A farm-equipment rental firm needs a battery quadcopter that sprays field crops, for growers who hire it by the day. Most hirers are new to it. They set it down hard, fill it in the field, carry it in a pickup and bring it back dirty. One person must be able to ready it for flight, swap the battery, and drain and rinse the tank without tools. Worn or broken parts should be replaceable in the firm's own workshop. It works in dust, stubble, sun and spray mist at 5 to 40 °C, and is rinsed with a garden hose.

It must take the firm's existing battery packs: 194 x 164 x 104 mm, 4.2 kg, 44.4 V, 16 Ah, 240 A for seconds, with a QS8-S socket. It must also take the firm's stock of 110° flat-fan tips, size 015 (0.6 L/min at 3 bar).

The maker is a machining and assembly shop with lathes and three-axis mills. It has a small assembly crew and can't lay up composites.

| Need | Target or limit |
|---|---|
| Yearly volume | 300 |
| Payload | 10 kg of liquid |
| Motor rating | 3,000 W per rotor |
| Pull to be borne at each rotor | 150 N |
| Hover with a full tank, 20% of charge left | at least 8 min |
| Mass with battery, tank empty | at most 21 kg |
| Span over turning propellers | at most 2.7 m |
| Packed for carrying, between wheel arches | at most 1.1 m square |
| Height | at most 750 mm |
| Spray rate | at least 2 L/min |
| Spray pressure | up to 4 bar |
| Swath, flying 2 m above the crop | at least 4 m |
| Filler opening | at least 70 mm |
| Clearance over stubble | at least 70 mm |
| Landing shock, full tank, set down level | 3 g |

## Design

**What the load asks of each rotor**

The mass budget is 16.2 kg dry. Adding up the pieces, wires and hoses gives nearer 18.7 kg, an estimate until one is weighed, so I size for that. With 10 kg of liquid, each rotor hovers at 28.7 x 9.81 / 4 = 70 N. The structure must bear 150 N at each.

A 3 g landing puts 28.7 x 9.81 x 3 / 4 = 211 N on each leg.

**Wide discs, small parcel**

Four 864 mm propellers stand on a 1,570 mm motor diagonal, which makes 2,434 mm over the tips. Neighbouring shafts are 1,110 mm apart, so the discs clear each other by 246 mm. Propellers of 762 mm would pack more easily, but induced power rises as the diameter falls, here by 13%. That takes about a minute off the flight.

Fixed arms lose. Even with the blades folded, the motors and their guards would fill a square of 1,110 + 135 = 1,245 mm. So each arm folds sideways through 130° and brings its motor to 418 mm from the centre, on its neighbour's line. With guards of 67.5 mm radius the parcel is 971 mm square. The price is an order of folding: the blades are stowed first, and each arm needs its neighbour swung aside.

**A fold that load keeps shut**

At the joint face, 150 N on 467 mm makes 70 N m. The faces bear at the top edge, 23.5 mm from the axis, so hinge and latch together pull up to 3.0 kN. The hinge stands 27 mm to one side and the catch pin 33 mm to the other, which leaves the hook about 1.35 kN. Its root, 7.8 x 26 mm, sees 7 MPa of shear. The pull runs beside the lever's ribbed back and bends it harder, so the lever is glass-filled nylon and its strength is to be tested.

A threaded collar would also hold, but it takes several turns with dirty hands and its thread collects grit. I use a sprung hook lever. Its pull line passes outside the pivot, so load closes it, and a ramp on the nose latches the arm by itself. Opening takes about 56 N x 18 / 59 = 17 N of thumb. The hinge is an 8 mm shoulder screw with nylon washers, whose friction holds a folded arm.

**Arms and centre frame**

The arms are bought carbon tubes, 40 x 37 mm, cut and drilled. At the root clamp's outer face, 150 N x 643 mm on a section modulus of 1,683 mm³ gives 57 MPa. Aluminium tube of the same size would weigh 1.19 kg a set against 0.68 kg.

Each root lies in two clamp halves between 3 mm phenolic laminate plates. The 101 N m there becomes 2.1 kN in each plate, since the plates' mid-planes are 49 mm apart. Pins and clamp bolts carry it.

**Direct drive, cooled by its own lid**

A gearbox would add grease, seals and wear in dust. A direct outrunner turns at 2,760 rpm and 2.5 N m in loaded hover, and at 3,900 rpm and 5 N m for 140 N. The shaft needs 723 W in hover while the supply gives 19 A x 44.4 V = 844 W, so about 120 W becomes heat. The bell is a radial fan that draws air past the coils. The speed controller sits in the pod below, on a finned floor.

The 12 mm shaft runs in two 6001 bearings, 26 mm apart between centres. A circlip under the lower one passes the rotor's pull into the motor base.

The folding blades are glass-filled nylon. At full speed each pulls an estimated 2.6 kN. Its pivot post is held both in the hub and in a top plate, so the screw takes no shear.

**Liquid low, battery on top of it**

A tank above the frame would raise 10 kg over the arms and make hirers fill it across the blades. I hang it between the legs, with the filler on a tower ahead of the body and the battery in a well on its back. The battery lifts over its low stops and slides out at the tail.

The sump drains through a cap that comes off by hand, bringing the strainer and the hose elbow with it. Pump, flow meter and sensors screw to blind inserts, so no screw pierces the wet wall.

One nozzle hangs under each motor, which puts the fans in two lines, 1,110 mm apart across the line of flight. A boom would need its own folds. Each drop rod hangs on a rubber buffer that gives to a knock.

**Legs for bad landings**

The legs are 20 x 17 mm carbon tubes splayed by 20°. Even if all 211 N ran up to the socket's mouth, its 152 mm offset over 375 mm³ would give 86 MPa. Moulded tees join them to skids in foam sleeves.

**Making 300 a year**

Pieces used in fours and eights justify tools. Pods and clamp caps are die-cast in A380 with drafted walls. Blades, tees, levers and guards are moulded in PA6-GF30. Knuckles and root clamps are sawn from extrusions and milled. The tank is rotomoulded and the canopy vacuum formed, since 300 of each suit simple moulds. Most other metal pieces are turned and milled in-house. Motors' stators and magnets, controllers, pump, nozzles, bearings and avionics are bought.

**Wires and hoses through a moving joint**

Each arm's loom runs inside the tubes. It has 645 mm of length between ties 569 mm apart, and the slack pays out as the arm folds. The hose runs outside, in a loop under the fold, so it can be changed without opening the arm.

The motor feeds have no fuses, because one that opened in flight would bring the aircraft down. The battery plug is the only isolator.

**Building and mending**

The lower plate takes leg sockets, posts, board and avionics, then the arms with their pods, then the upper plate. Legs, motors and nozzles follow. The tank, with its units already on it, slides in between the legs. Canopy, propellers and battery come last.

A blade comes off with the hub plate's two screws. A broken inner arm tube is slower: canopy and upper plate must come off, and the tubes are bonded into their knuckles.

**Check against the brief**

- **Volume:** the processes suit 300 a year.
- **Payload:** met on calculation; 560 N of full thrust lifts 282 N, a ratio of 2.0, and the tank's body, sump and tower hold roughly 8.4 + 1.9 + 1.0 = 11.3 L. The tank clamps grip the legs by friction alone, which is to be tested.
- **Motor rating:** met; each kit is rated at 3,000 W and draws 55 A x 44.4 V = 2,440 W at full thrust.
- **150 N at each rotor:** the arm stresses are low, but the latch and bonded joints are to be tested, and the blades' bending and fatigue in damp heat must be worked out before release.
- **Hover time:** 16 Ah x 0.8 / 78 A = 9.8 min against 8; met on calculation.
- **Mass:** 16.2 kg by budget and 18.7 kg by adding up the pieces; met on either against 21 kg, to be weighed. The stronger motor kits may add 2.3 kg at most.
- **Span:** met, 2,434 mm of 2,700.
- **Packed size:** met, 971 mm square of 1,100 with the arms folded.
- **Height:** met, 644 mm of 750 over the antennas.
- **Spray rate:** met on the tips' rating, 4 x 0.6 = 2.4 L/min at 3 bar.
- **Pressure:** not shown; at 4 bar the tips pass 2.4 x √(4/3) = 2.8 L/min, and the pump's curve must show that it gives this, since the pump's bypass opens at 4 bar; the joints are to be leak-tested.
- **Swath:** to be tested, since downwash shapes it.
- **Filler:** met, 80 mm for 70.
- **Stubble clearance:** met, 83 mm under the suction elbow, and 77 mm with the foam pressed down to the tees, for 70.
- **3 g landing:** to be tested; only the leg tubes are calculated, so the socket screws, the lower plate round them and the tees have to follow before release.
- **Battery and tips:** both fit; the 194 mm pack lies between stops 196 mm apart, its 164 mm in a 182 mm well, and the nozzles are specified with 110-015 tips.
- **Handling without tools:** folding, battery change and draining need none, but the drone must be tilted to let the last liquid out. Whether one person can tilt it and rinse the tank clean is still open; if not, the tank's floor needs a fall to the outlet.
- **Readying by new hirers:** missed, since nothing stops a take-off with an arm unlatched.
- **Workshop repair:** met; blades, legs, motors and pump unscrew, while a broken arm means new bonded joints.
- **Rinsing:** to be tested.
- **Dust, spray mist and sun:** not shown; the fan draws dust and mist past the coils, so a motor must be run in both, and the tank needs a UV-stabilised HDPE, which isn't specified yet.
- **Heat:** missed, since loaded hover leaves the motors no torque in hand on a 40 °C day; the stronger motor kits are still to be tested in that heat.

Two needs are still missed. Loaded hover uses the motor's whole 2.5 N m continuous rating, so a 40 °C day is the hard case. Before release, the kit must give way to one that holds more than that in 40 °C air, with room for wind and climbing. What it adds to the 18.7 kg has to be worked out together with its torque and its cooling in this housing: if it takes all 2.3 kg that the mass limit leaves, hover alone needs 2.5 x 31 / 28.7 = 2.7 N m. And the latch has no sensor or second lock, so the pilot must look at all four before take-off. Before release, arming must be blocked until all four arms are sensed shut with their hooks down; the lever alone won't tell, since it lies the same on an open arm. Where a sensor can see both arm and hook, at what gap it switches and how its wire reaches the flight controller have to be worked out. Neither change is in the model yet: it still has the present motor kits and lacks the sensors.

design.py (build123d, millimetres) builds the pieces and their assembly, and ends with product, the parts list, where each made piece names the folder of its shop programs. Its other words: bodies: what moves as one, the first standing still; joins: how the copies of a body hold; joints: a tree, each at 0 in the pose drawn; stops: copies that meet at the end of a range; springs: their two ends; order: each copy with the way it comes from, and how far; show: about six seconds of the product at work; carries: the load of its use; yearly: how many are made in a year; spec: the ratings, loads, sizes and flows of such a product; drives: what moves each axis; tools: tool points with their payload; balances: it walks, flies, swims or balances; harnesses: wires and cables with their ends, holds and runs, cut to length. Part 1 of 4:

FILE: design.py
"""Crop-spraying quadcopter: four folding arms, direct-drive rotors, a tank between the legs and a nozzle under each motor."""

import math
from functools import cache

from build123d import *


# ---- Skeleton. The arms lie along x and y; the body's own x points to the filler.
ARM_Z = 510
ROTOR_R = 785
PROPELLER_D = 864  # 34 inch
FOLD_R = 318  # joint face
HEADING = 135
ROTOR_ANGLES = (84, -37, -52, -16)  # right, far, left, near
VALVE_ANGLES = (-110, -90, 20, 60)
TAP_DRILL = {3: 2.5, 4: 3.3, 5: 4.2, 6: 5}
PITCH = {3: 0.5, 4: 0.7, 5: 0.8, 6: 1}
CLEAR = {3: 3.4, 4: 4.5}
DRAFT = 1.5
PRESS = 0.03  # interference of turned press fits
SEAT_FIT, JOURNAL_FIT, RACE_PLAY = 0.01, 0.006, 0.01  # each bearing has one tight ring (M6 seat, k5 journal) and one that slides (G6, g6)
DOWEL_FIT = 0.02  # interference of dowels
BOND = 0.1  # play of bonded seats

# ---- Centre frame
PLATE_T = 3
PLATE_GAP = 46
FLOOR_Z = ARM_Z - PLATE_GAP / 2
BELLY_Z = FLOOR_Z - PLATE_T
ROOF_Z = ARM_Z + PLATE_GAP / 2
LOWER_PLATE = (140, 157)  # from the centre to the sides and to the arm faces
UPPER_PLATE = (134, 143)
HATCH_D = 156
CLAMP_R = (90.5, 132.5)
CLAMP_W, CLAMP_L, CLAMP_BOLT_Y, CLAMP_WAIST, CLAMP_WINDOW = 60, 60, 25, 10, 28
CLAMP_AT = sum(CLAMP_R) / 2
DOWEL_D, DOWEL_L = 4, 8  # two in each plate aim the arm and carry its 2 kN of shear
CLOCK_PIN_L = 10  # the upper inner one reaches into the tube's unloaded end, and sets the fold's hinge upright
PINCH = 1  # gap that a clamp's screws draw on
POST_D, POST_AT, POST_THREAD = 7, (126, 42), 9
BOARD_AF, BOARD_T, BOARD_LIFT, BOARD_HOLE_R = 104, 2, 6, 46
LEAD_HOLE, LEAD_PITCH = 5.8, 16
BOARD_Z = FLOOR_Z + BOARD_LIFT
DECK_LIFT = 25
DECK_Z = BOARD_Z + BOARD_T + DECK_LIFT
GROMMET_HOLE, GROMMET_BORE = 30, 24  # each bore is filled with neutral silicone round its leads
GROMMETS = ((0, 0), (0, 98))
LEAD_TIE = (-68, -20)
CONTROLLER = (72, 48, 17)
MODULE, MODULE_X = (30, 54, 15), 103
RECEIVER, RECEIVER_Y = (46, 32, 13), -98
RECEIVER_JACKS = ((-16, -8), (16, 8))
AERIALS, AERIAL_THREAD, AERIAL_STUD, AERIAL_L = ((-38, -93), (106, -44)), 6, 9, 70
LAMP_X, LAMP_D = -100, 12

# ---- Canopy: corners of its facets in one quarter, before they are rounded
CANOPY_WALL, CANOPY_ROUND = 2, 5
CANOPY_RIM_Z, CANOPY_LEDGE_Z, CANOPY_SHOULDER_Z, CANOPY_EAVE_Z = 467, 502, 537, 543
CANOPY_PLAN = ((147, 72), (139, 94), (94, 139), (70, 143))
CANOPY_CROWN = (52, 46, 557)
CANOPY_BAND = ((139, 60, 542), (104, 53, 554), (52, 46, 561), (0, 45, 563))
CANOPY_LEAN = 0.0004  # the plan shrinks by this much a millimetre of height: 3 degrees of draft
CANOPY_SCREW_Z = 483
CANOPY_SEATS = (150.5, 146.5)  # inside of the skirt at its screws: nose and tail, sides
NOTCH_W = 51
BRACKET = (30, 15, 3, 16)  # angle section and length
BRACKET_HOLE = 22
BOOT_R, BOOT_D, BOOT_T = 163, 52, 10  # the boot fills the canopy's notch down to the rim
BOOT_LEAD, BOOT_SLOT = (23, -15), 3.6  # where an antenna's lead passes it
LIP_T, LIP_LAND, LIP_SQUEEZE = 3, 7, 1  # sponge lip between the lower plate and the skirt

# ---- Arms and folds; x runs outward from the joint face
TUBE_D, TUBE_BORE = 40, 37
TUBE_ROOT_R, HOSE_TIE_R = 82, 575
LOOM_TIE_R = (CLAMP_AT, 680)  # one at each side of the fold
SLEEVE_D, SLEEVE_L, SLEEVE_SEAT = 47, 85, 45
COLLAR_D, COLLAR_L, COLLAR_SEAT, COLLAR_AF, COLLAR_WEB = 58, 58, 53, 54, 7
COLLAR_SEAM = (52, 2)
FOLD_BORE, FOLD_ROUND = 34, 1.5  # the sleeved loom runs over these edges
RELIEF_D, RELIEFS = 50, ((13, 23), (33, 50))  # hollows between the collar's three bonded lands
FOLD_RANGE = 130
HINGE, HINGE_R, HINGE_BOSS_H, HINGE_EARS_H = (-21, 27), 11, 28, 41
HINGE_D, HINGE_SHOULDER = 8, 40
HINGE_WASHER, HINGE_RECESS = (20, 10.5, 2), 1  # the lock nut draws the ears onto these with 1.3 kN, until the arm takes 6 N m to swing
FORK_PLAY, FORK_LEAD = 0.04, 1.5
FORK_GAP = HINGE_BOSS_H + 2 * (HINGE_WASHER[2] - HINGE_RECESS) + FORK_PLAY
HINGE_STOP_X = HINGE[0] - (-HINGE[0] - HINGE_R * math.sin(math.radians(FOLD_RANGE))) / -math.cos(math.radians(FOLD_RANGE))
HINGE_PLAY = 0.05
PIN_D, HOOK_PLAY = 6, 0.15  # the O-ring takes up the play
CATCH, CATCH_R, CATCH_EARS_H = (-12, -33), 7, 40
PIVOT, PIVOT_D, LUG_R, LUG_H = (-46, -31), 4, 4.5, 20
LEVER_H, LEVER_T, LEVER_NOSE, LEVER_TAIL, LEVER_FORK = 28, 9, 45, 59, 42
LEVER_FACE = CATCH[1] - PIN_D / 2 - 0.5 - PIVOT[1]  # its inner face clears the catch pin
HOOK_H, REST_X = 7, (19, 22.4)
LEVER_RANGE = 14
SPRING_X, SPRING_SEAT_Y, SPRING_D, SPRING_WIRE, SPRING_FREE, SPRING_COILS = -18, -22, 10, 1.2, 18.5, 4  # 27 N shut, 56 N open
SPRING_FITTED = SPRING_SEAT_Y - PIVOT[1] - LEVER_FACE
SEAL_R, SEAL_CORD, SEAL_GROOVE = 19.1, 2.5, (3.3, 1.8)  # a soft O-ring 37 x 2.5, stretched 3% over this wall and bonded in its groove
SLEEVE_SCREWS, SLEEVE_SPOT_Z = (-75, -50), 23.2
COLLAR_SCREW, COLLAR_SPOT_Z = 28, 28.5

# ---- Drive; the origin is where the rotor's axis crosses the arm's
POD_D, POD_H, POD_WALL, GATE_LAND = 92, 26, 2, 22
POD_SCREW_R, POD_SCREW_ANGLES = 38, (-60, 60, 120, 240)
POD_BOSS_D, POD_BOSS_Z = 19, -34
GUARD_BOSS_D, GUARD_WASHER = 9, (12, 4.3, 1)  # two motor screws clamp cast bosses that pass through the guard; their washers keep it on
FIN_R, FIN_T, FIN_H, FIN_ANGLES = (20, 42), 2, 5, (22, 38, 80, 94, 108, 132, 146)  # under the controller
POD_PAD_D, POD_PAD_Z = 62, -21  # the floor is thick where it carries the drop rod and cools the controller
CRADLE_X, TUBE_END_X, CRADLE_WALL = -95, -51, 2.5
CAP_SCREWS = [(x, y) for x in (-88, -75) for y in (-27, 27)]
CAP_LUG_T, POD_LUG_T = 5, 6
CAP_PEG, CAP_PEG_X = 5, -66  # sets the motor upright on its tube
LENS_X, LENS_Z, LENS_D, LENS_H, LENS_WALL = -40, -25.5, 26, 16, 1.5
LENS_PLAY = 1.2  # its seat has room for the glue and for the stub of its gate
LENS_WEEP = 3  # drains the lens, which is the pod's lowest room
GUARD_SWEEP, GUARD_POSTS, GUARD_T = 130, (-60, 0, 60), 4
GUARD_LOW, GUARD_TOP = (56, 60, -35, -POD_H), (63, 67.5, 17, 24)  # radii and heights of its arcs
BASE_T, BASE_SPIGOT, BASE_SPIGOT_D = 5, 1.5, 87.5
STEM_D, STEM_Z = 34, 36  # bearing tower
BEARING = (12, 28, 8)  # 6001
BEARING_Z = (2, STEM_Z - BEARING[2])
ABUTMENT_D = 16  # bears on the inner rings only
WAVE_WASHER, WAVE_H = (27.6, 23, 0.3), 1.4  # under the upper outer ring: 40 N of preload
STATOR_D, STATOR_H, STATOR_Z, SLOTS, POLES = 81, 20, 12, 36, 42
STATOR_PIN, STATOR_PIN_X = (3, 16), -23.5  # keys the stator, with its tails over their hole
MAGNET_T = 2
MOTOR_D, RING_BORE, RING_Z = 89, 86, (7.5, 37)
RING_FIT, RING_SEAT = 0.09, 4.5  # carries the motor's torque: pressed with retaining compound
BELL_Z = (41, 47)
BELL_BOSS_D, BELL_BOSS_Z, BELL_FIT = 24, STEM_Z + 0.5, 0.04  # its seat passes the propeller's tilting moment to the shaft
# The bell is a radial fan. Air enters under the rotor ring (675 mm2), rises between the coils and through the stator, and leaves by the slots under the lid (650 mm2).
# That is about 3 L/s in hover, and with the finned pod the drive's 120 W of loss raise it by about 30 K.
VANES, VANE_T, VANE_R, VANE_Z, FAN_EYE_D = 12, 2.5, (21, 41), (STEM_Z, 44), 50
VENT_H, VENT_ARC_D, VENT_ARC_R = 4, 20, 48
TAIL_R, TAIL_GROMMET = 26, (11, 8.5)  # the only hole between the motor and the controller's room
SHAFT_HEAD_D, SHAFT_HEAD_H, SHAFT_END_Z = 18, 2, -1
CIRCLIP_GROOVE = (11.5, 1.1)  # DIN 471 for a 12 shaft
ESC = (-24, 10, 50, 15)  # from x, to x, width, height
ESC_SOCKET = (-12.5, 7)  # MR60 for the motor's tails
HUB_FOOT_D, HUB_FOOT_T, HUB_W, HUB_BAR_T = 42, 4, 22, 7
HUB_POCKET, HUB_EYE_D, HUB_EYE_Z = (29, 15), 6, 13
HUB_SCREWS = [(x, y) for x in (-7, 7) for y in (-15, 15)]
# A blade pulls 2.6 kN at 3,900 rpm: 33 MPa on its bush, 20 MPa across its solid eye and 16 MPa in its neck; in hover, half of that.
BLADE_PIVOT, BLADE_PIN_D, ROOT_R, ROOT_T, WASHER_T, WASHER_D, HUB_PLATE_T = 34, 10, 16, 6.5, 0.5, 22, 3
ROOT_L, BUSH_D = 14.5, 12
HEEL_FLAT = 0.6  # the gate is trimmed on it, clear of the hub
PLATE_HOLE, PIVOT_PLAY, PIVOT_FLANGE, PIVOT_THREAD_L = 8, 0.05, (13, 1.5), 13  # the post is pressed into the hub and piloted in the plate: double shear, none on the screw
PLATE_WASHER = (10, 5.3, 1)
DISH_D, DISH_T, DISH_FREE, DISH_FITTED = 20, 0.5, 1.15, 0.75  # two disc springs in series under each blade: 0.8 of squeeze against 0.3 of scatter
HUB_H = HUB_FOOT_T + HUB_BAR_T + 2 * DISH_FITTED + ROOT_T + 2 * WASHER_T
BLADE_Z = BELL_Z[1] + HUB_H - WASHER_T - ROOT_T / 2
BLADE_EDGE, BLADE_RANGE = 0.9, 91
STOW_ANGLE, STOW_FOLD = 196, 84
# The pitch gives 70 N for loaded hover at 2,760 rpm and 2.5 N m, and 140 N at 3,900 rpm and 5 N m
BLADE_ROWS = (  # from the pivot, leading edge, trailing edge, thickness, pitch, camber; toward the root the aerofoil fills out to a rounded bar
    (10, 15.4, -15.4, 6.3, 0, 0), (26, 16.5, -18, 6.2, 3, 0.2), (50, 21, -24, 5.8, 13, 1.2), (84, 26, -36, 4.6, 16, 2.4), (125, 26, -39, 4.3, 13, 2.6),
    (192, 23, -33, 3.8, 10, 2.2), (272, 19, -26, 3.1, 7, 1.7), (346, 16, -20, 2.4, 6, 1.2), (384, 12, -17, 1.9, 5, 0.8), (PROPELLER_D / 2 - BLADE_PIVOT, 4, -15, 1.5, 5, 0.3))
SHANK_L = 60  # where that blend ends

# ---- Drop rods and nozzles
ROD_HEAD_D, ROD_HEAD_Z = 20, -90
ROD_D, ROD_BORE, ROD_L, ROD_THREAD, ROD_THREAD_L = 16, 11, 111, 12, 14  # M12 x 1
ROD_SEAL, ROD_LIP = (18, 14.6, 1.5), (12.7, 0.22)  # bonded seal M12: its rubber lip seals at 2 N m
ROD_NUT = (10, 5.2)  # locks the buffer with the head's port toward the body
FLAT_W, HEAD_FLATS, ROD_FLATS = 12, (17, -71), (14, 85)  # for spanners: across, height
BUFFER_D, BUFFER_H, BUFFER_Z = 20, 20, -42  # the rod hangs on rubber, which keeps the blades' beat from it and gives to a knock
BUFFER_THREAD, BUFFER_STUD, BUFFER_HOLE, BUFFER_PLATE = 6, 18, 6, (19.4, 2)  # rubber buffer of kind B
BUFFER_BUSH = (9.4, 7)
STUD_RELIEF = (4.6, 1.5)
ROD_TOP_Z, ROD_STUD_L = BUFFER_Z - BUFFER_H, BUFFER_HOLE - 0.5
ROD_WAY_D = 4
PORT_Z, PORT_ANGLE, PORT_SEAT, PORT_FITTING_L = -80, 30, 8.5, 58
NOZZLE_Z = ROD_HEAD_Z - ROD_L - 2 * ROD_SEAL[2]
VALVE_Z, NOZZLE_L = -19, 52
TIP_THREAD, VALVE_THREAD = (18, 1.5), (21, 1.5)  # of the nozzle's two caps

# ---- Antennas
MAST_R, MAST_D, MAST_L, MAST_FOOT_Z = 206, 7, 100, 20  # first mode 200 Hz; the blades pass at 130 Hz at most
MAST_CLAMP_T, MAST_CLAMP_D, MAST_CLAMP_TOP = 11, 46, 40
SLIT = 3.2
DISC_D, DISC_T, DISC_BOSS = 50, 2, 14
ANTENNA_D, ANTENNA_H = 62, 14
ANTENNA_Z = MAST_FOOT_Z + MAST_L

# ---- Landing gear; lengths run down the leg from the lower plate
LEG_X, LEG_Y, SPLAY = 76, 106, 20
LEG_D, LEG_BORE, LEG_L = 20, 17, 470
SKID_L, SLEEVE_FOAM_D, FOAM_BORE = 510, 40, 19
SKID_DROP = (BELLY_Z - SLEEVE_FOAM_D / 2) / math.cos(math.radians(SPLAY))
SOCKET_D, SOCKET_L, SOCKET_FLOOR, SOCKET_FLANGE_D, SOCKET_W, SOCKET_BOLT = 25, 48, 13, 54, 28, 37
SOCKET_SCREW_Y = (-18, (CLAMP_R[1] + CLAMP_BOLT_Y) / math.sqrt(2) - LEG_Y, 22)  # the middle one is a bolt of the root clamp
TEE_D, TEE_L, TEE_H, TEE_SCREW, TEE_EAR_T, TEE_PEG = 28, 48, 46, 18.5, 4, 5
FOAM_MIDDLE = 2 * LEG_X - TEE_L - 1
FOAM_END = SKID_L / 2 - LEG_X - TEE_L / 2 + 2
TANK_CLAMP_DROP, TANK_CLAMP_T, TANK_CLAMP_D, TANK_CLAMP_REACH, TANK_CLAMP_SEAT = 236, 14, 28, 52, 9

# ---- Tank, in the body's frame
TANK_WALL, TANK_ROUND, TANK_BLEND = 3, 16, 4
TANK_L, TANK_W = 400, 270
TANK_TOP_Z, TANK_PARTING_Z, TANK_CHIN_Z, SUMP_Z = 316, 264, 215, 145
SUMP_TOP, SUMP_FLOOR = (100, 112), (60, 36)  # half sizes before rounding
WELL_Z, WELL_W, WELL_FRONT = 295, 182, 88
TOWER_X, TOWER_D, TOWER_BACK, TOWER_Z = 254, 110, 205, (222, 333)
NECK_D, NECK_PITCH, NECK_Z, MOUTH_D = 96, 3, 352, 80
NECK_HOLE, OUTLET_HOLE = 86, 22  # pilots of the spin-welded necks
EAR_Z, EAR_TOP_Z, EAR_Y, EAR_L, EAR_SCREW_Y = 252, 284, 159, 44, 147
OUTLET, OUTLET_D, OUTLET_PITCH, OUTLET_Z, OUTLET_BORE = (-30, -18), 30, 2, 131, 16
GASKET_D, GASKET_T, GASKET_SQUEEZED = 27.5, 4, 3.5
SEAL_D, SEAL_T, SEAL_SQUEEZED, SEAL_UNDERCUT = 98.5, 5, 3.5, 98  # the filler's foam gasket gives to a hand, and its rim is pinched in a groove behind the cap's thread
FILLER_H, FILLER_WALL, FILLER_RIBS = 23, 2.5, 24
DRAIN_D, DRAIN_H, DRAIN_DEPTH, DRAIN_WELL = 54, 29, 13, 7
FLUTES, FLUTE_D, FLUTE_R, FLUTE_L = 6, 20, 32, 21  # finger grips of the outlet cap
ELBOW_H, ELBOW_REACH = 17.5, 30  # it swivels on the cap's axis, so the cap comes off with the hose on
G14 = (13.16, 1.337)  # G1/4 pipe thread
INSERT_D, INSERT_PITCH, INSERT_L, INSERT_HOLE = 7, 2.5, 10, 5.2  # self-tapping M4 inserts for soft plastics: the flanks bite 0.9 into a blind boss and hold about 1 kN
PUMP_X, PUMP_OUT_Y, PUMP_MOUTH, PUMP_PORT_Z = -160, 18, 46, -98
PUMP_SCREWS = [(x, y) for x in (-15, 15) for y in (-38, 38)]
METER, METER_DROP, METER_L, METER_SCREW = (48, 10), 17, 64, 23
UNION_ARM, UNION_H, UNION_HOLE = 22, 7.5, 11  # push-in tee
UNION_FRONT, UNION_SIDE = (172, METER[1]), (122, 98)
RADAR_X, RADAR, RADAR_SCREW = 252, (46, 34, 16), 22
GAUGE_AT, GAUGE, GAUGE_SCREW = (-25, 26), (16, 22, 6), 17  # level sensor
BATTERY, BATTERY_X = (194, 164, 104), -24
TRAY, TRAY_LIFT = (220, 178), 3
TRAY_SCREWS = [(x, y) for x in (-103, 103) for y in (-62, 62)]
BATTERY_STOP = (10, 4.3, 12)  # on each tray screw: the pack can't slide out of its straps
TRAY_Z = WELL_Z + TRAY_LIFT
PAD, PAD_Y = (186, 24, 2), 64
STRAP_X, STRAP_W, STRAP_T, STRAP_CINCH = (-24, 44), 20, 1.5, 0.3
HOSE_D = 8
VOLTS, HOVER_AMPS, PEAK_AMPS, PUMP_AMPS = 44.4, 19, 55, 1.35  # each drive, in loaded hover and at full thrust
BATTERY_AMPS = round(4 * HOVER_AMPS + PUMP_AMPS + 0.2)

UP = (Align.CENTER, Align.CENTER, Align.MIN)
CUT = Mode.SUBTRACT
QUARTERS = ((1, 1), (-1, 1), (-1, -1), (1, -1))


# ======== Features that many pieces share
def rod(d, start, end, mode=Mode.ADD):
    """A cylinder between two points."""
    way = Vector(end) - Vector(start)
    with Locations(Plane(start, z_dir=way)):
        Cylinder(d / 2, way.length, align=UP, mode=mode)


def block(xs, ys, zs, mode=Mode.ADD):
    with Locations((sum(xs) / 2, sum(ys) / 2, sum(zs) / 2)):
        Box(*(abs(b - a) for a, b in (xs, ys, zs)), mode=mode)


def span(size):
    return -size / 2, size / 2


def turned(profile, mode=Mode.ADD, at=Location(), arc=360):
    """Revolves (radius, z) corners about the z axis of at."""
    add(at * Solid.revolve(Face(Wire.make_polygon([(r, 0, z) for r, z in profile])), arc, Axis.Z), mode=mode)


def cone(d, z0, z1, at=(0, 0), draft=DRAFT, mode=Mode.ADD):
    """A boss or cored hole, d across at z0, that narrows toward z1."""
    turned([(0, z0), (d / 2, z0), (d / 2 - abs(z1 - z0) * math.tan(math.radians(draft)), z1), (0, z1)], mode, Pos(*at))


def drafted(xs, ys, z0, z1, draft=DRAFT, mode=Mode.ADD):
    """A block that narrows from z0 toward z1."""
    lean = abs(z1 - z0) * math.tan(math.radians(draft))
    ConvexPolyhedron([(x + i * e, y + j * e, z) for z, e in ((z0, 0), (z1, lean)) for x, i in zip(xs, (1, -1)) for y, j in zip(ys, (1, -1))], mode=mode)


def blind_thread(m, depth, start, way):
    """A tapped hole, drilled four pitches deeper than its thread."""
    core, end = TAP_DRILL[m] / 2, depth + 4 * PITCH[m]
    turned([(0, -1), (m / 2, -1), (m / 2, depth), (core, depth), (core, end), (0, end + 0.6 * core)], CUT, Plane(start, z_dir=way).location)


def rounded_hull(points, radius):
    """The convex body round some corners, grown by a radius."""
    with BuildPart() as hull:
        ConvexPolyhedron(points)
        offset(amount=radius, kind=Kind.ARC)
    return hull.part


def blend(builder, radius):
    """Rounds the seam that the last feature left."""
    fillet(sorted(builder.edges(Select.NEW), key=lambda edge: [round(v, 2) for v in edge.center()]), radius)


def fourfold(points):
    return sorted({(i * x, j * y, z) for x, y, z in points for i, j in QUARTERS})


def polar(r, angle):
    return r * math.cos(math.radians(angle)), r * math.sin(math.radians(angle))


def at(frame, x=0, y=0, z=0):
    """A point of a frame, in the product's coordinates."""
    return tuple(round(v, 5) for v in (frame * Pos(x, y, z)).position)


def way(frame, x=0, y=0, z=0):
    return tuple(round(v, 8) for v in (frame * Pos(x, y, z)).position - frame.position)


def ring(d, bore, height):
    with BuildPart() as piece:
        with BuildSketch():
            Circle(d / 2)
            Circle(bore / 2, mode=CUT)
        extrude(amount=height)
    return piece.part


# ======== Centre frame
CLAMP_BOLTS = [at(Rot(0, 0, 45 + 90 * k), r, y)[:2] for k in range(4) for r in CLAMP_R for y in span(2 * CLAMP_BOLT_Y)]
DOWELS = [polar(r, 45 + 90 * k) for k in range(4) for r in CLAMP_R]
POSTS = [(i * x, j * y) for x, y in (POST_AT, POST_AT[::-1]) for i, j in QUARTERS]
BOARD_HOLES = [polar(BOARD_HOLE_R, 90 * k) for k in range(4)]
BRACKET_SEATS = [Rot(0, 0, 90 * k) * Pos(CANOPY_SEATS[k % 2], 0) for k in range(4)]


def frame_plate(side, arm):
    """The eight-sided outline of both plates, with the holes that they share."""
    with BuildSketch() as plan:
        Rectangle(2 * side, 2 * side)
        Rectangle(2 * arm, 2 * arm, rotation=45, mode=Mode.INTERSECT)
        fillet(plan.vertices(), 12)
        with Locations(*CLAMP_BOLTS):
            Circle(CLEAR[4] / 2, mode=CUT)
        with Locations(*DOWELS):
            Circle(DOWEL_D / 2 + 0.05, mode=CUT)
        with Locations(*POSTS):
            Circle(CLEAR[3] / 2, mode=CUT)
    return plan.sketch


def make_lower_plate():
    with BuildPart() as plate:
        extrude(frame_plate(*LOWER_PLATE), PLATE_T)
        with Locations((0, 0, PLATE_T)):
            with Locations(*BOARD_HOLES, *[at(seat, -BRACKET_HOLE)[:2] for seat in BRACKET_SEATS]):
                Hole(CLEAR[3] / 2)
            with GridLocations(2 * LEG_X, 2 * (LEG_Y + SOCKET_SCREW_Y[2]), 2, 2):
                Hole(CLEAR[4] / 2)
            with GridLocations(2 * LEG_X, 2 * (LEG_Y + SOCKET_SCREW_Y[0]), 2, 2):
                CounterSinkHole(CLEAR[3] / 2, 3.4, counter_sink_angle=90)  # ISO 10642 M3
            with Locations(*GROMMETS):
                Hole(GROMMET_HOLE / 2)
            with Locations(*[(LEAD_TIE[0], LEAD_TIE[1] + y) for y in span(14)]):  # for the battery lead's tie
                Hole(CLEAR[4] / 2)
            with Locations((LAMP_X, 0)):
                Hole(LAMP_D / 2 + 0.25)
            with Locations(*AERIALS):
                Hole(AERIAL_THREAD / 2 + 0.1)
    return plate.part


def make_upper_plate():
    with BuildPart() as plate:
        extrude(frame_plate(*UPPER_PLATE), PLATE_T)
        Hole(HATCH_D / 2)
    return plate.part


def make_controller_deck():
    with BuildPart() as deck:
        with BuildSketch() as plan:
            Rectangle(CONTROLLER[0], CONTROLLER[1])
            Rectangle(2 * BOARD_HOLE_R + 12, 14)
            Rectangle(14, 2 * BOARD_HOLE_R + 12)
            fillet(plan.vertices(), 5)
            with Locations(*BOARD_HOLES):
                Circle(CLEAR[3] / 2, mode=CUT)
        extrude(amount=PLATE_T)
    return deck.part


def root_clamp_section():
    with BuildSketch(Plane.YZ) as section:
        with Locations((0, PINCH / 2)):
            Rectangle(CLAMP_W, (PLATE_GAP - PINCH) / 2, align=(Align.CENTER, Align.MIN))
        Circle(TUBE_D / 2, mode=CUT)
        fillet(section.vertices(), 0.5)
    return section.sketch


def make_root_clamp():  # one of two like halves, each with two saddles and a pinch screw into the other; the tube lies along x
    rows = CLAMP_R[1] - CLAMP_R[0]
    with BuildPart() as clamp:
        extrude(root_clamp_section(), CLAMP_L / 2, both=True)
        block(span(CLAMP_WINDOW), span(CLAMP_W), (CLAMP_WAIST, PLATE_GAP), CUT)
        with GridLocations(rows, 2 * CLAMP_BOLT_Y, 2, 2):
            Hole(CLEAR[4] / 2)
        with GridLocations(rows, 1, 2, 1):
            Hole((DOWEL_D - DOWEL_FIT) / 2)
        for y, d in ((CLAMP_BOLT_Y, CLEAR[4]), (-CLAMP_BOLT_Y, 4)):
            with Locations((0, y)):
                Hole(d / 2)
    return clamp.part


def make_frame_post():
    with BuildPart() as post:
        Cylinder(POST_D / 2, PLATE_GAP, align=UP)
        chamfer(post.edges().filter_by(GeomType.CIRCLE), 0.4)
        blind_thread(3, POST_THREAD, (0, 0, 0), (0, 0, 1))
        blind_thread(3, POST_THREAD, (0, 0, PLATE_GAP), (0, 0, -1))
    return post.part


def make_canopy_bracket():  # the origin is on its outer face, level with the lower plate's top
    reach, drop, wall, length = BRACKET
    with BuildPart() as bracket:
        block((-reach, 0), span(length), (0, wall))
        block((-wall, 0), span(length), (wall - drop, wall))
        rod(CLEAR[3], (-BRACKET_HOLE, 0, 0), (-BRACKET_HOLE, 0, wall), CUT)
        rod(3, (-wall, 0, CANOPY_SCREW_Z - FLOOR_Z), (0, 0, CANOPY_SCREW_Z - FLOOR_Z), CUT)
    return bracket.part


def board_corners(across_flats):
    return [polar(across_flats / 2 / math.cos(math.pi / 8), 22.5 + 45 * k) for k in range(8)]


def make_power_board():  # lies square to the arms
    with BuildPart() as board:
        with BuildSketch():
            Polygon(*board_corners(BOARD_AF), align=None)
            with PolarLocations(BOARD_HOLE_R, 4, 45):
                Circle(1.6, mode=CUT)
            with PolarLocations(LEAD_PITCH / 2, 2, 45):
                Circle(LEAD_HOLE / 2, mode=CUT)
        extrude(amount=BOARD_T)
    return board.part


def canopy_level(z, step=0.0):
    size = 1 - step - CANOPY_LEAN * (z - CANOPY_LEDGE_Z)
    return [(x * size, y * size, z) for x, y in CANOPY_PLAN]


@cache
def canopy_body(inset):
    """Skirt, roof and raised band as one solid that reaches below the rim."""
    skirt = canopy_level(CANOPY_RIM_Z - 20) + canopy_level(CANOPY_LEDGE_Z)
    roof = canopy_level(CANOPY_LEDGE_Z - 10, 0.012) + canopy_level(CANOPY_SHOULDER_Z, 0.012) + canopy_level(CANOPY_EAVE_Z, 0.13) + [CANOPY_CROWN]
    band = [*CANOPY_BAND, *[(x * 0.9, y + 20, z - 22) for x, y, z in CANOPY_BAND]]
    with BuildPart() as body:
        for corners in (skirt, roof, band):
            add(rounded_hull(fourfold(corners), CANOPY_ROUND - inset))
    return body.part


def make_canopy():
    with BuildPart() as canopy:
        add(canopy_body(0))
        add(canopy_body(CANOPY_WALL), mode=CUT)
        block(span(400), span(400), (CANOPY_RIM_Z - 50, CANOPY_RIM_Z), CUT)
        for turn in (45, 135):
            with BuildSketch(Plane.YZ.rotated((0, 0, turn))):
                with Locations((0, ARM_Z - 30)):
                    SlotCenterToCenter(60, NOTCH_W, rotation=90)
            extrude(amount=200, both=True, mode=CUT)
        rod(CLEAR[3], (-200, 0, CANOPY_SCREW_Z), (200, 0, CANOPY_SCREW_Z), CUT)
        rod(CLEAR[3], (0, -200, CANOPY_SCREW_Z), (0, 200, CANOPY_SCREW_Z), CUT)
    return canopy.part


def make_canopy_seal():  # a quarter of the lip, from bracket to bracket
    side, arm = (2 * (size - LIP_LAND) for size in LOWER_PLATE)
    skirt = sorted(((x, y) for x, y, _ in fourfold(canopy_level(FLOOR_Z))), key=lambda corner: math.atan2(corner[1], corner[0]))
    with BuildPart() as seal:
        with BuildSketch():
            Polygon(*skirt, align=None)
            offset(amount=CANOPY_ROUND - CANOPY_WALL + LIP_SQUEEZE)
            with BuildSketch(mode=CUT):
                Rectangle(side, side)
                Rectangle(arm, arm, rotation=45, mode=Mode.INTERSECT)
            with Locations((BRACKET[3] / 2, BRACKET[3] / 2)):
                Rectangle(side, side, align=Align.MIN, mode=Mode.INTERSECT)
            with PolarLocations(BOOT_R + LIP_SQUEEZE + BOOT_T / 2, 1, 45):
                RectangleRounded(BOOT_T, NOTCH_W, 1, mode=CUT)
        extrude(amount=LIP_T)
    return seal.part


def make_arm_boot():  # x points down
    with BuildPart() as boot:
        with BuildSketch() as outline:
            Circle(BOOT_D / 2)
            Rectangle(ARM_Z - CANOPY_RIM_Z, BOOT_D, align=(Align.MIN, Align.CENTER))
            fillet(outline.vertices().group_by(Axis.X)[-1], 2)
            Circle(TUBE_D / 2, mode=CUT)
        extrude(amount=BOOT_T)
    return boot.part


def make_lead_boot():  # the lead is laid in from the side, and the canopy shuts the slot
    y, z = BOOT_LEAD
    with BuildPart() as boot:
        add(make_arm_boot())
        with BuildSketch():
            SlotCenterPoint((-z, BOOT_D / 2), (-z, y), BOOT_SLOT)
        extrude(amount=BOOT_T, mode=CUT)
    return boot.part


# ======== Folds
def ease_bore(knuckle):
    """Rounds the bore's edge in the joint face."""
    rims = knuckle.edges().filter_by(GeomType.CIRCLE).filter_by_position(Axis.X, -0.01, 0.01)
    fillet([rim for rim in rims if abs(rim.radius - FOLD_BORE / 2) < 0.01], FOLD_ROUND)


def inner_knuckle_section():
    """The extruded profile: a tube with a rib for the hinge and one for the latch."""
    with BuildSketch(Plane.YZ) as section:
        Circle(SLEEVE_D / 2)
        Rectangle(LUG_R - PIVOT[1], LUG_H, align=(Align.MAX, Align.CENTER))
        fillet(section.vertices().group_by(Axis.X)[1], 5.2)
        Rectangle(HINGE[1] + HINGE_R, HINGE_BOSS_H, align=(Align.MIN, Align.CENTER))
        Circle(FOLD_BORE / 2, mode=CUT)
    return section.sketch


def make_inner_knuckle():
    with BuildPart() as keep:
        with BuildSketch() as lugs:
            with Locations((HINGE_STOP_X, 0)):
                Rectangle(HINGE[0] + HINGE_R - HINGE_STOP_X, HINGE[1] + HINGE_R, align=Align.MIN)
            fillet(lugs.vertices().group_by(Axis.Y)[-1].sort_by(Axis.X)[-1], HINGE_R)
            SlotCenterPoint((PIVOT[0], PIVOT[1] / 2 - 3), PIVOT, 2 * LUG_R)
        extrude(amount=SLEEVE_D / 2, both=True)
        rod(SLEEVE_D, (-SLEEVE_L, 0, 0), (0, 0, 0))
    with BuildPart() as knuckle:
        extrude(inner_knuckle_section(), -SLEEVE_L)
        add(keep.part, mode=Mode.INTERSECT)
        seat = (TUBE_D + BOND) / 2
        turned([(0, 0), (seat + 0.5, 0), (seat, 0.5), (seat, SLEEVE_SEAT), (0, SLEEVE_SEAT)], CUT, Pos(-SLEEVE_L, 0) * Rot(0, 90, 0))
        with BuildSketch(Plane.XY.offset(HINGE_BOSS_H / 2), Plane.XY.offset(-HINGE_BOSS_H / 2 - 10)):  # room for the ears
            with Locations((HINGE[0] - HINGE_R - 2, HINGE[1] - HINGE_R - 0.5)):
                RectangleRounded(50, 30, 5.5, align=Align.MIN)
        extrude(amount=10, mode=CUT)
        with BuildSketch(Plane.YZ):
            Circle(SEAL_R + SEAL_GROOVE[0])
            Circle(SEAL_R, mode=CUT)
        extrude(amount=-SEAL_GROOVE[1], mode=CUT)
        ease_bore(knuckle)
        for side in (1, -1):  # the washers lie captive in these
            rod(HINGE_WASHER[0] + BOND, (*HINGE, side * (HINGE_BOSS_H / 2 - HINGE_RECESS)), (*HINGE, side * HINGE_BOSS_H / 2), CUT)
        with Locations(HINGE):
            Hole((HINGE_D + HINGE_PLAY) / 2)
        with Locations(PIVOT):
            Hole(PIVOT_D / 2)
        for x in SLEEVE_SCREWS:
            rod(3, (x, 0, 0), (x, 0, SLEEVE_D), CUT)
            rod(7, (x, 0, SLEEVE_SPOT_Z), (x, 0, SLEEVE_D), CUT)
        rod(SPRING_D + 1, (PIVOT[0] + SPRING_X, SPRING_SEAT_Y, 0), (PIVOT[0] + SPRING_X, -SLEEVE_D, 0), CUT)
    return knuckle.part


def outer_knuckle_section():
    """The extruded profile: the collar, with a rib for each pair of ears."""
    with BuildSketch(Plane.YZ) as section:
        Rectangle(HINGE[1] + HINGE_R, HINGE_EARS_H, align=(Align.MIN, Align.CENTER))
        Rectangle(CATCH_R - CATCH[1], CATCH_EARS_H, align=(Align.MAX, Align.CENTER))
        Circle(COLLAR_D / 2)
        Circle(FOLD_BORE / 2, mode=CUT)
    return section.sketch


def make_outer_knuckle():
    with BuildPart() as knuckle:
        rod(COLLAR_D, (0, 0, 0), (COLLAR_L, 0, 0))
        chamfer(knuckle.faces().sort_by(Axis.X)[-1].edges(), 1.5)
        block((0, COLLAR_L), span(COLLAR_AF), span(COLLAR_D + 2), Mode.INTERSECT)
        extrude(outer_knuckle_section(), COLLAR_WEB)
        for (x, y), radius, pin, gap, height in ((HINGE, HINGE_R, HINGE_D, FORK_GAP, HINGE_EARS_H), (CATCH, CATCH_R, PIN_D - DOWEL_FIT, LEVER_H + 1, CATCH_EARS_H)):
            with BuildSketch(Plane.XY.offset(gap / 2), Plane.XY.offset(-height / 2)):
                with Locations((x, y)):
                    Circle(radius)
                    Rectangle(-x, 2 * radius, align=(Align.MIN, Align.CENTER))
                    Circle(pin / 2, mode=CUT)
            extrude(amount=(height - gap) / 2)
        with BuildSketch(Plane.XZ.offset(-HINGE[1])):  # lead-in of the fork
            with Locations((HINGE[0] - HINGE_R, 0)):
                Trapezoid(FORK_GAP + 2 * FORK_LEAD, 2 * FORK_LEAD, 45, rotation=-90, align=(Align.CENTER, Align.MIN))
        extrude(amount=HINGE_R, both=True, mode=CUT)
        seat = (TUBE_D + BOND) / 2
        turned([(0, 0), (seat + 0.5, 0), (seat, 0.5), (seat, COLLAR_SEAT), (FOLD_BORE / 2, COLLAR_SEAT), (FOLD_BORE / 2, COLLAR_L), (0, COLLAR_L)], CUT, Pos(COLLAR_L, 0) * Rot(0, -90, 0))
        ease_bore(knuckle)
        with BuildSketch(Plane.YZ.offset(COLLAR_WEB)):  # seam between the ears' web and the collar
            Circle(COLLAR_D)
            Circle(COLLAR_SEAM[0] / 2, mode=CUT)
        extrude(amount=COLLAR_SEAM[1], mode=CUT)
        for start, stop in RELIEFS:
            rod(RELIEF_D, (start, 0, 0), (stop, 0, 0), CUT)
        rod(4, (COLLAR_SCREW, 0, 0), (COLLAR_SCREW, 0, COLLAR_D), CUT)
        rod(9, (COLLAR_SCREW, 0, COLLAR_SPOT_Z), (COLLAR_SCREW, 0, COLLAR_D), CUT)
    return knuckle.part


def lever_moulding():
    """The pivot lies along y, and z points away from the arm. Pressing the forked tail lifts the hook off the catch pin."""
    face, half, fork, lean = -LEVER_FACE, LEVER_H / 2, LEVER_FORK / 2, math.radians(LEVER_RANGE)
    hook = CATCH[0] + PIN_D / 2 - PIVOT[0] + HOOK_PLAY
    with BuildPart() as lever:
        with BuildSketch(Plane.XY.offset(face)):
            side = [(LEVER_NOSE, half), (-20, half), (-42, fork - 1), (-LEVER_TAIL, fork), (-LEVER_TAIL, fork - 4.5), (-43, fork - 5.5), (-28, 11), (-23, 5)]
            Polygon(*side, *[(x, -y) for x, y in reversed(side)], align=None)
        extrude(amount=LEVER_T, taper=1)
        for x in range(-18, 25, 10):  # lattice
            for ys in ((1.3, half - 3), (3 - half, -1.3)):
                drafted((x, x + 7.5), ys, face + LEVER_T, face + 3, mode=CUT)
        for j in (1, -1):  # the roots of the fork are cored too
            with BuildSketch(Plane.XY.offset(face + LEVER_T)):
                SlotCenterPoint((-23, 11.4 * j), (-21.5, 10.4 * j), 3)
            extrude(amount=3 - LEVER_T, taper=DRAFT, mode=CUT)
        drafted((32.5, LEVER_NOSE - 3), span(LEVER_H - 6), face + LEVER_T, face + 2.5, mode=CUT)
        for ys in ((LUG_H / 2 + 0.2, half), (-half, -LUG_H / 2 - 0.2)):  # cheeks
            ConvexPolyhedron([(x, y + j * (face - z) * 0.012, z) for x, z in ((-11, face), (11, face), (-6, -3), (6, -3), (-3, -5.5), (3, -5.5)) for y, j in zip(ys, (1, -1))])
        drafted(REST_X, span(10), face, PIVOT[1] + SLEEVE_D / 2)  # rests on the sleeve, so the open latch waits with its ramp in the pin's path
        tooth = ((hook, face), (hook + 0.1, face - HOOK_H), (hook + 1.2, face - HOOK_H), (LEVER_NOSE, face))  # the ramp runs out to the nose: the arm latches by itself
        ConvexPolyhedron([(x, j * (half - 1 - (face - z) * 0.02), z) for x, z in tooth for j in (1, -1)])
        tip = (SPRING_SEAT_Y - PIVOT[1] - (2.5 - SPRING_X) * math.sin(lean)) / math.cos(lean)
        turned([(0, face), (2.8, face), (2.5, -tip), (0, -tip)], at=Pos(SPRING_X, 0))  # guides the spring and stops the lever
    return lever.part


def make_latch_lever():
    with BuildPart() as lever:
        add(lever_moulding())
        rod(PIVOT_D + 0.1, (0, -LEVER_H, 0), (0, LEVER_H, 0), CUT)
    return lever.part


def make_latch_spring():  # a coil spring, drawn as the room it takes
    return ring(SPRING_D, SPRING_D - 2 * SPRING_WIRE, SPRING_FITTED)


# ======== Motor pod
def half_pipe(d, xs, z0, z1):
    """One side of a cylinder along x, with drafted ends."""
    with BuildPart() as half:
        rod(d, (xs[0] - 1, 0, 0), (xs[1] + 1, 0, 0))
        drafted(xs, span(2 * d), z0, z1, 2, Mode.INTERSECT)
    return half.part


def clamp_lugs(z):
    with BuildSketch(Plane.XY.offset(z)) as lugs:
        with Locations(((CAP_SCREWS[0][0] + CAP_SCREWS[-1][0]) / 2, 0)):
            RectangleRounded(24, 2 * CAP_SCREWS[-1][1] + 11, 5)
    return lugs.sketch


@cache
def pod_cores():
    """The hollows that open upward: the controller's room, the tube's cradle and the cored holes."""
    floor = POD_WALL - POD_H
    with BuildPart() as room:
        cone(POD_D - 2 * POD_WALL, 0, floor, draft=2)
        with BuildSketch(Plane.XY.offset(-POD_H)):
            for angle in POD_SCREW_ANGLES:
                SlotCenterPoint(polar(POD_SCREW_R + 5, angle), polar(POD_SCREW_R, angle), 10.5)
        extrude(amount=POD_H - BASE_SPIGOT, taper=2, mode=CUT)
        cone(POD_PAD_D, floor, POD_PAD_Z, draft=30, mode=CUT)
        add(half_pipe(TUBE_D, (CRADLE_X - 10, TUBE_END_X + 1), 0, -30))
        add(half_pipe(TUBE_BORE - 3, (CRADLE_X, -30), 0, -30))  # cable way
        cone(8, floor + 1, LENS_Z, (LENS_X + 4, 0), 3)  # the controller's lamp shines through
        for n, angle in enumerate(POD_SCREW_ANGLES):
            cone(CLEAR[4] + 1.2, 0, -POD_H - GUARD_T * (n < 2), polar(POD_SCREW_R, angle), 1.1)
        cone(4, floor, -POD_H, polar(36, 30), 3)  # drain
        cone(TAP_DRILL[BUFFER_THREAD] - 0.4, POD_PAD_Z, POD_BOSS_Z, draft=2)
    return room.part


@cache
def pod_casting():
    with BuildPart() as pod:
        cone(POD_D, 0, -POD_H, draft=2)
        fillet(pod.edges().sort_by(Axis.Z)[0], 2.5)
        add(half_pipe(TUBE_D + 2 * CRADLE_WALL, (CRADLE_X, -36), 0, -30))
        drafted((POD_D / 2 - 5, POD_D / 2 + 0.1), span(GATE_LAND), 0, -2)  # the gate is trimmed on this flat
        extrude(clamp_lugs(0), -POD_LUG_T, taper=3)
        cone(LENS_D + 5, -14, LENS_Z - 1.5, (LENS_X, 0), 3)
        cone(POD_BOSS_D, POD_WALL - POD_H, POD_BOSS_Z, draft=2)
        for angle in POD_SCREW_ANGLES[:2]:
            cone(GUARD_BOSS_D, -POD_H, -POD_H - GUARD_T, polar(POD_SCREW_R, angle), 2.5)
        with Locations(*[Rot(0, 0, side * angle) for angle in FIN_ANGLES for side in (1, -1)]):
            drafted(FIN_R, span(FIN_T), -POD_H, -POD_H - FIN_H, 2.5)
        cone(LENS_D + LENS_PLAY, LENS_Z - 1.5, LENS_Z, (LENS_X, 0), 3, CUT)
        add(pod_cores(), mode=CUT)
    return pod.part


def make_motor_pod():
    with BuildPart() as pod:
        add(pod_casting())
        rod(BUFFER_THREAD, (0, 0, POD_BOSS_Z), (0, 0, 0), CUT)
        with Locations(*CAP_SCREWS):
            Hole(2)
    return pod.part


def cap_cores():
    with BuildPart() as cores:
        add(half_pipe(TUBE_D, (CRADLE_X - 10, TUBE_END_X + 2), 0, 30))
        for screw in CAP_SCREWS:
            cone(CLEAR[4] + 0.4, PINCH, PINCH + CAP_LUG_T, screw, 3)
    return cores.part


def make_clamp_cap():
    with BuildPart() as cap:
        add(half_pipe(TUBE_D + 2 * CRADLE_WALL, (CRADLE_X, -POD_D / 2 - 0.5), PINCH, 30))
        extrude(clamp_lugs(PINCH), CAP_LUG_T, taper=3)
        for y in (-9, 9):  # gussets that rise toward the motor
            ConvexPolyhedron([(x, y + j * w, z) for x, z, w in ((-80, 19, 1.7), (-48, 19, 1.7), (-52, 30, 1.2), (-48.5, 30, 1.2)) for j in (1, -1)])
        add(cap_cores(), mode=CUT)
        cone(CAP_PEG - 0.1, TUBE_D / 2 + 0.5, TUBE_BORE / 2, (CAP_PEG_X, 0), 3)
    return cap.part


def make_motor_guard():
    (r0, r1, z0, z1), (r2, r3, z2, z3) = GUARD_LOW, GUARD_TOP
    with BuildPart() as guard:
        for corners, near, far in (([(r0, z1), (r1, z1), (r1 - 0.5, z0), (r0 + 0.5, z0)], z1, z0), ([(r2, z2), (r3, z2), (r3 - 0.8, z3), (r2 + 0.5, z3)], z2, z3)):
            with BuildPart():
                turned(corners)
                drafted((polar(corners[0][0], GUARD_SWEEP / 2 + 2)[0], 100), span(200), near, far, mode=Mode.INTERSECT)
        with BuildSketch(Plane.XY.offset(z1)):
            Circle(POD_BOSS_D / 2 + 6)
            for angle in GUARD_POSTS:
                Rectangle(r0 + 1.5, 11, rotation=angle, align=(Align.MIN, Align.CENTER))
            Circle(POD_BOSS_D / 2 + 0.2, mode=CUT)
            with Locations(*[polar(POD_SCREW_R, angle) for angle in POD_SCREW_ANGLES[:2]]):
                Circle(GUARD_BOSS_D / 2 + 5)
                Circle(GUARD_BOSS_D / 2 + 0.2, mode=CUT)
        extrude(amount=-GUARD_T)
        for angle in GUARD_POSTS:
            ConvexPolyhedron([at(Rot(0, 0, angle), x, j * y, z) for x, y, z in ((r0 - 1.5, 2, z1), (r1 + 0.1, 3.5, z1), (r2 - 0.2, 3.5, z2), (r3 - 0.3, 2, z2)) for j in (1, -1)])
    return guard.part


def lens_body(inset):
    with BuildPart() as body:
        cone(LENS_D - 2 * inset, 0, inset - LENS_H, draft=3)
        fillet(body.edges().sort_by(Axis.Z)[0], 8 - inset)
    return body.part


def lens_core():
    with BuildPart() as core:
        add(lens_body(LENS_WALL))
        cone(LENS_WEEP, LENS_WALL - LENS_H, -LENS_H, draft=3)
    return core.part


def make_lamp_lens():
    with BuildPart() as lens:
        add(lens_body(0))
        add(lens_core(), mode=CUT)
    return lens.part


# ======== Motor
def motor_base_profile():
    tight, sliding, tower, (low, high), width = (BEARING[1] - SEAT_FIT) / 2, (BEARING[1] + RACE_PLAY) / 2, STEM_D / 2 - 0.02, BEARING_Z, BEARING[2]
    waist = BEARING[1] / 2 - 2
    return [(33, -BASE_SPIGOT), (BASE_SPIGOT_D / 2 - 0.5, -BASE_SPIGOT), (BASE_SPIGOT_D / 2, 0.5 - BASE_SPIGOT), (BASE_SPIGOT_D / 2, 0), (POD_D / 2, 0),
            (POD_D / 2, BASE_T - 1), (POD_D / 2 - 1, BASE_T), (19, BASE_T), (19, STATOR_Z), (tower, STATOR_Z), (tower, STEM_Z - 0.5), (tower - 0.5, STEM_Z),
            (sliding + 0.4, STEM_Z), (sliding, STEM_Z - 0.4), (sliding, high - WAVE_H), (waist, high - WAVE_H), (waist, low + width), (tight, low + width), (tight, low + 0.4), (tight + 0.4, low), (33, low)]


def make_motor_base():
    with BuildPart() as base:
        turned(motor_base_profile())
        with Locations(*[polar(POD_SCREW_R, angle) for angle in POD_SCREW_ANGLES]):
            Hole(2)
        for x, d in ((TAIL_R, TAIL_GROMMET[0]), (STATOR_PIN_X, STATOR_PIN[0])):
            with Locations((x, 0)):
                Hole(d / 2)
    return base.part


def motor_bell_profile():
    bore, spigot, rim, high, skirt = BEARING[0] / 2, (RING_BORE + RING_FIT) / 2, RING_Z[1], BELL_Z[1], VANE_R[1]
    return [(bore, VANE_Z[0]), (skirt, VANE_Z[0]), (skirt, rim - RING_SEAT), (spigot - 0.4, rim - RING_SEAT), (spigot, rim - RING_SEAT + 0.4), (spigot, rim),
            (MOTOR_D / 2, rim), (MOTOR_D / 2, high - 1.5), (MOTOR_D / 2 - 0.5, high - 1), (22, high), (bore + 0.4, high), (bore, high - 0.4)]


def make_motor_bell():
    with BuildPart() as bell:
        turned(motor_bell_profile())
        for d, floor in ((ABUTMENT_D, BELL_BOSS_Z), (BELL_BOSS_D, BELL_Z[0])):  # the fan's eye, round the boss that stands on the upper bearing
            with BuildSketch(Plane.XY.offset(VANE_Z[0])):
                Circle(FAN_EYE_D / 2)
                Circle(d / 2, mode=CUT)
            extrude(amount=floor - VANE_Z[0], mode=CUT)
        with BuildSketch(Plane.XY.offset(VANE_Z[0])) as channels:
            Circle(VANE_R[1] - 0.2)
            Circle(VANE_R[0] + 0.5, mode=CUT)
            with PolarLocations(sum(VANE_R) / 2, VANES):
                Rectangle(VANE_R[1] - VANE_R[0] + 2, VANE_T, mode=CUT)
            fillet(channels.vertices(), 3.3)
        extrude(amount=VANE_Z[1] - VANE_Z[0], mode=CUT)
        with BuildSketch(Plane.XY.offset(VANE_Z[1])):
            with PolarLocations(VENT_ARC_R, VANES, 180 / VANES):
                Circle(VENT_ARC_D / 2)
        extrude(amount=-VENT_H, mode=CUT)
        with Locations(*HUB_SCREWS):
            Hole(1.5)
    return bell.part


def rotor_ring_profile():
    bore, outside, (low, high) = RING_BORE / 2, MOTOR_D / 2, RING_Z
    return [(bore, low), (outside, low), (outside, high - 0.3), (outside - 0.3, high), (bore + 0.4, high), (bore, high - 0.4)]


def make_rotor_ring():
    with BuildPart() as back_iron:
        turned(rotor_ring_profile())
    return back_iron.part


def motor_shaft_profile(groove=True):
    sliding, journal, seat = ((BEARING[0] + fit) / 2 for fit in (-RACE_PLAY, JOURNAL_FIT, BELL_FIT))
    head, low, high, root, top, foot = SHAFT_HEAD_D / 2, BELL_BOSS_Z, BELL_Z[1], CIRCLIP_GROOVE[0] / 2, BEARING_Z[0], BEARING_Z[0] - CIRCLIP_GROOVE[1]
    return [(0, SHAFT_END_Z), (sliding - 0.5, SHAFT_END_Z), (sliding, SHAFT_END_Z + 0.5), *[(sliding, foot), (root, foot), (root, top), (sliding, top)] * groove,
            (sliding, BEARING_Z[1] - 1), (journal, BEARING_Z[1] - 0.5), (journal, low - 0.5), (seat, low), (seat, high),
            (head, high), (head, high + SHAFT_HEAD_H - 0.5), (head - 0.5, high + SHAFT_HEAD_H), (0, high + SHAFT_HEAD_H)]

def make_motor_shaft():
    with BuildPart() as shaft:
        turned(motor_shaft_profile())
    return shaft.part


RACE_SPACER_Z = (BEARING_Z[0] + BEARING[2], BEARING_Z[1])


def spacer_profile(low, high):
    bore, outside = BEARING[0] / 2 + 0.1, ABUTMENT_D / 2
    return [(bore, low), (outside, low), (outside, high), (bore, high)]


def make_race_spacer():
    with BuildPart() as spacer:
        turned(spacer_profile(*RACE_SPACER_Z))
    return spacer.part


# ======== Propeller
def make_propeller_hub():
    with BuildPart() as hub:
        Cylinder(HUB_FOOT_D / 2, HUB_FOOT_T, align=UP)
        with BuildSketch(Plane.XY.offset(HUB_FOOT_T)):
            SlotCenterToCenter(2 * BLADE_PIVOT, HUB_W)
        extrude(amount=HUB_BAR_T)
        block(span(2 * (BLADE_PIVOT - ROOT_R - 0.2)), span(HUB_W), (HUB_FOOT_T, HUB_H))  # its ends stop the folded blades
        with BuildSketch(Plane.XY.offset(HUB_FOOT_T + 2)):  # lightening pocket
            SlotOverall(*HUB_POCKET)
        extrude(amount=HUB_H, mode=CUT)
        rod(HUB_EYE_D, (0, -HUB_W, HUB_EYE_Z), (0, HUB_W, HUB_EYE_Z), CUT)
        Cylinder(SHAFT_HEAD_D / 2 + 0.05, SHAFT_HEAD_H + 0.3, align=UP, mode=CUT)  # pilot
        with Locations(*HUB_SCREWS):
            Hole(CLEAR[3] / 2)
        with GridLocations(2 * BLADE_PIVOT, 1, 2, 1):
            Hole(BLADE_PIN_D / 2)
    return hub.part


def blade_post_profile():
    """Heights are the hub's. The screw clamps the plate on its shoulder, whatever the blade's thickness."""
    (flange, thick), bar, top = PIVOT_FLANGE, HUB_FOOT_T + HUB_BAR_T, HUB_H + HUB_PLATE_T - 0.3
    seat, journal, pilot = (BLADE_PIN_D + PRESS) / 2, (BLADE_PIN_D - PIVOT_PLAY) / 2, (PLATE_HOLE - PIVOT_PLAY) / 2
    return [(0, top), (pilot - 0.4, top), (pilot, top - 0.4), (pilot, HUB_H), (journal - 0.2, HUB_H), (journal, HUB_H - 0.6), (journal, bar), (seat, bar - 0.5),
            (seat, HUB_FOOT_T), (flange / 2, HUB_FOOT_T), (flange / 2, HUB_FOOT_T - thick), (0, HUB_FOOT_T - thick)]


def make_blade_post():
    top = blade_post_profile()[0][1]
    with BuildPart() as post:
        turned(blade_post_profile())
        Hole(TAP_DRILL[5] / 2)
        rod(5, (0, 0, top), (0, 0, top - PIVOT_THREAD_L), CUT)
    return post.part


def make_blade_bush():  # moulded into the root
    with BuildPart() as bush:
        Cylinder(BUSH_D / 2, ROOT_T)
        Hole(BLADE_PIN_D / 2)
    return bush.part


def make_hub_plate():
    with BuildPart() as plate:
        with BuildSketch():
            SlotCenterToCenter(2 * BLADE_PIVOT, HUB_W)
            with GridLocations(2 * BLADE_PIVOT, 1, 2, 1):
                Circle(PLATE_HOLE / 2, mode=CUT)
        extrude(amount=HUB_PLATE_T)
    return plate.part


def blade_line(row, side, beyond=0.0):
    """Points across one section: on its upper (1) or lower (-1) face, or on its camber line (0)."""
    x, lead, trail, thick, pitch, camber = row
    points, shank = [], max(0, (SHANK_L - x) / (SHANK_L - BLADE_ROWS[0][0]))
    for share in (0, 0.04, 0.14, 0.3, 0.5, 0.7, 0.86, 0.96, 1):
        t = share * (1 + 2 * beyond) - beyond
        y = lead + (trail - lead) * t
        foil, bar = 2.6 * math.sqrt(share) * (1 - share), (1 - abs(2 * share - 1) ** 3) ** 0.4
        half = (BLADE_EDGE + (thick - BLADE_EDGE) * (foil + shank * (bar - foil))) / 2
        points.append(Vector(x, y, y * math.tan(math.radians(pitch)) + camber * (4 * t * (1 - t) - 0.5) + side * half))
    return points


def blade_section(row):
    upper, lower = blade_line(row, 1), blade_line(row, -1)
    curves = [Edge.make_spline(line, parameters=list(range(len(line)))) for line in (upper, lower[::-1])]
    return Face(Wire([curves[0], Edge.make_line(upper[-1], lower[-1]), curves[1], Edge.make_line(lower[0], upper[0])]))


@cache
def make_blade_ccw():
    with BuildPart() as blade:
        with BuildSketch() as root:
            Circle(ROOT_R)
            Rectangle(ROOT_L, 2 * ROOT_R, align=(Align.MIN, Align.CENTER))
            fillet(root.vertices().group_by(Axis.X)[-1], 2)
            split(bisect_by=Plane.YZ.offset(HEEL_FLAT - ROOT_R))
        extrude(amount=ROOT_T / 2, taper=3, both=True)
        loft([blade_section(row) for row in BLADE_ROWS])
        Hole(BUSH_D / 2)
    return blade.part


def make_blade_cw():
    with BuildPart() as blade:
        add(make_blade_ccw())
        mirror(about=Plane.XZ, mode=Mode.REPLACE)
    return blade.part


# ======== Drop rod
PORT = Pos(0, 0, PORT_Z) * Rot(0, PORT_ANGLE - 90, 0)


def rod_head_profile(relief=True):
    body, top, low, stud, spigot = ROD_HEAD_D / 2, ROD_TOP_Z, ROD_HEAD_Z, BUFFER_THREAD / 2, ROD_THREAD / 2
    end, way_r, neck, start = low - ROD_THREAD_L, ROD_WAY_D / 2, STUD_RELIEF[0] / 2, top + STUD_RELIEF[1]
    root = [(neck, top), (neck, start), (stud, start)] if relief else [(stud, top)]
    return [(way_r, end), (spigot - 0.7, end), (spigot, end + 0.7), (spigot, low), (body - 2, low), (body, low + 2), (body, top - 1), (body - 1, top),
            *root, (stud, top + ROD_STUD_L - 0.6), (stud - 0.6, top + ROD_STUD_L), (0, top + ROD_STUD_L), (0, PORT_Z + 5.2), (way_r, PORT_Z + 4)]


def spanner_flats(across, z):
    for side in (1, -1):
        block(span(2 * across), (side * across / 2, side * across), (z - FLAT_W / 2, z + FLAT_W / 2), CUT)


def make_rod_head():
    with BuildPart() as head:
        turned(rod_head_profile())
        spanner_flats(*HEAD_FLATS)
        turned([(0, 0), (2.5, 0), (2.5, 2.5), (3, 2.5), (3, PORT_SEAT), (4.5, PORT_SEAT), (4.5, 25), (0, 25)], CUT, PORT)  # M6 port
    return head.part


def make_drop_rod():
    with BuildPart() as tube:
        add(ring(ROD_D, ROD_BORE, ROD_L))
        spanner_flats(*ROD_FLATS)
        for z in (0, ROD_L - ROD_THREAD_L - 2):
            rod(ROD_THREAD, (0, 0, z), (0, 0, z + ROD_THREAD_L + 2), CUT)
    return tube.part


# ======== Antenna mast
MAST_PINCH_Z, PINCH_EARS = -28, 14


def make_mast_clamp():
    with BuildPart() as clamp:
        with BuildSketch(Plane.YZ) as outline:
            Circle(MAST_CLAMP_D / 2)
            with Locations((0, MAST_CLAMP_TOP)):
                Rectangle(PINCH_EARS, MAST_CLAMP_TOP - MAST_PINCH_Z + 5, align=(Align.CENTER, Align.MAX))
            fillet([v for v in outline.vertices() if 5 < abs(v.Y) < MAST_CLAMP_D / 2], 3.2)
            Circle(TUBE_D / 2, mode=CUT)
            Rectangle(SLIT, MAST_CLAMP_D, align=(Align.CENTER, Align.MAX), mode=CUT)
        extrude(amount=MAST_CLAMP_T / 2, both=True)
        rod(MAST_D + BOND, (0, 0, 0), (0, 0, MAST_CLAMP_TOP), CUT)
        rod(CLEAR[3], (0, 0, MAST_PINCH_Z), (0, 10, MAST_PINCH_Z), CUT)
        rod(3, (0, 0, MAST_PINCH_Z), (0, -10, MAST_PINCH_Z), CUT)
    return clamp.part


def antenna_disc_profile():
    bore = (MAST_D + BOND) / 2
    return [(bore, -DISC_BOSS), (5, -DISC_BOSS), (6.5, -DISC_T), (DISC_D / 2 - 0.5, -DISC_T), (DISC_D / 2, 0.5 - DISC_T), (DISC_D / 2, 0), (bore, 0)]


def make_antenna_disc():
    with BuildPart() as disc:
        turned(antenna_disc_profile())
    return disc.part


# ======== Landing gear; z runs up the leg, y points outward
LEVEL = Rot(-SPLAY, 0, 0)
TANK_SEAT = Pos(0, 0, TANK_CLAMP_DROP) * LEVEL * Pos(0, EAR_SCREW_Y - LEG_Y, EAR_Z - BELLY_Z)
TANK_SEAT_L, TANK_PINCH_Y = EAR_Y - EAR_SCREW_Y + 2, 19
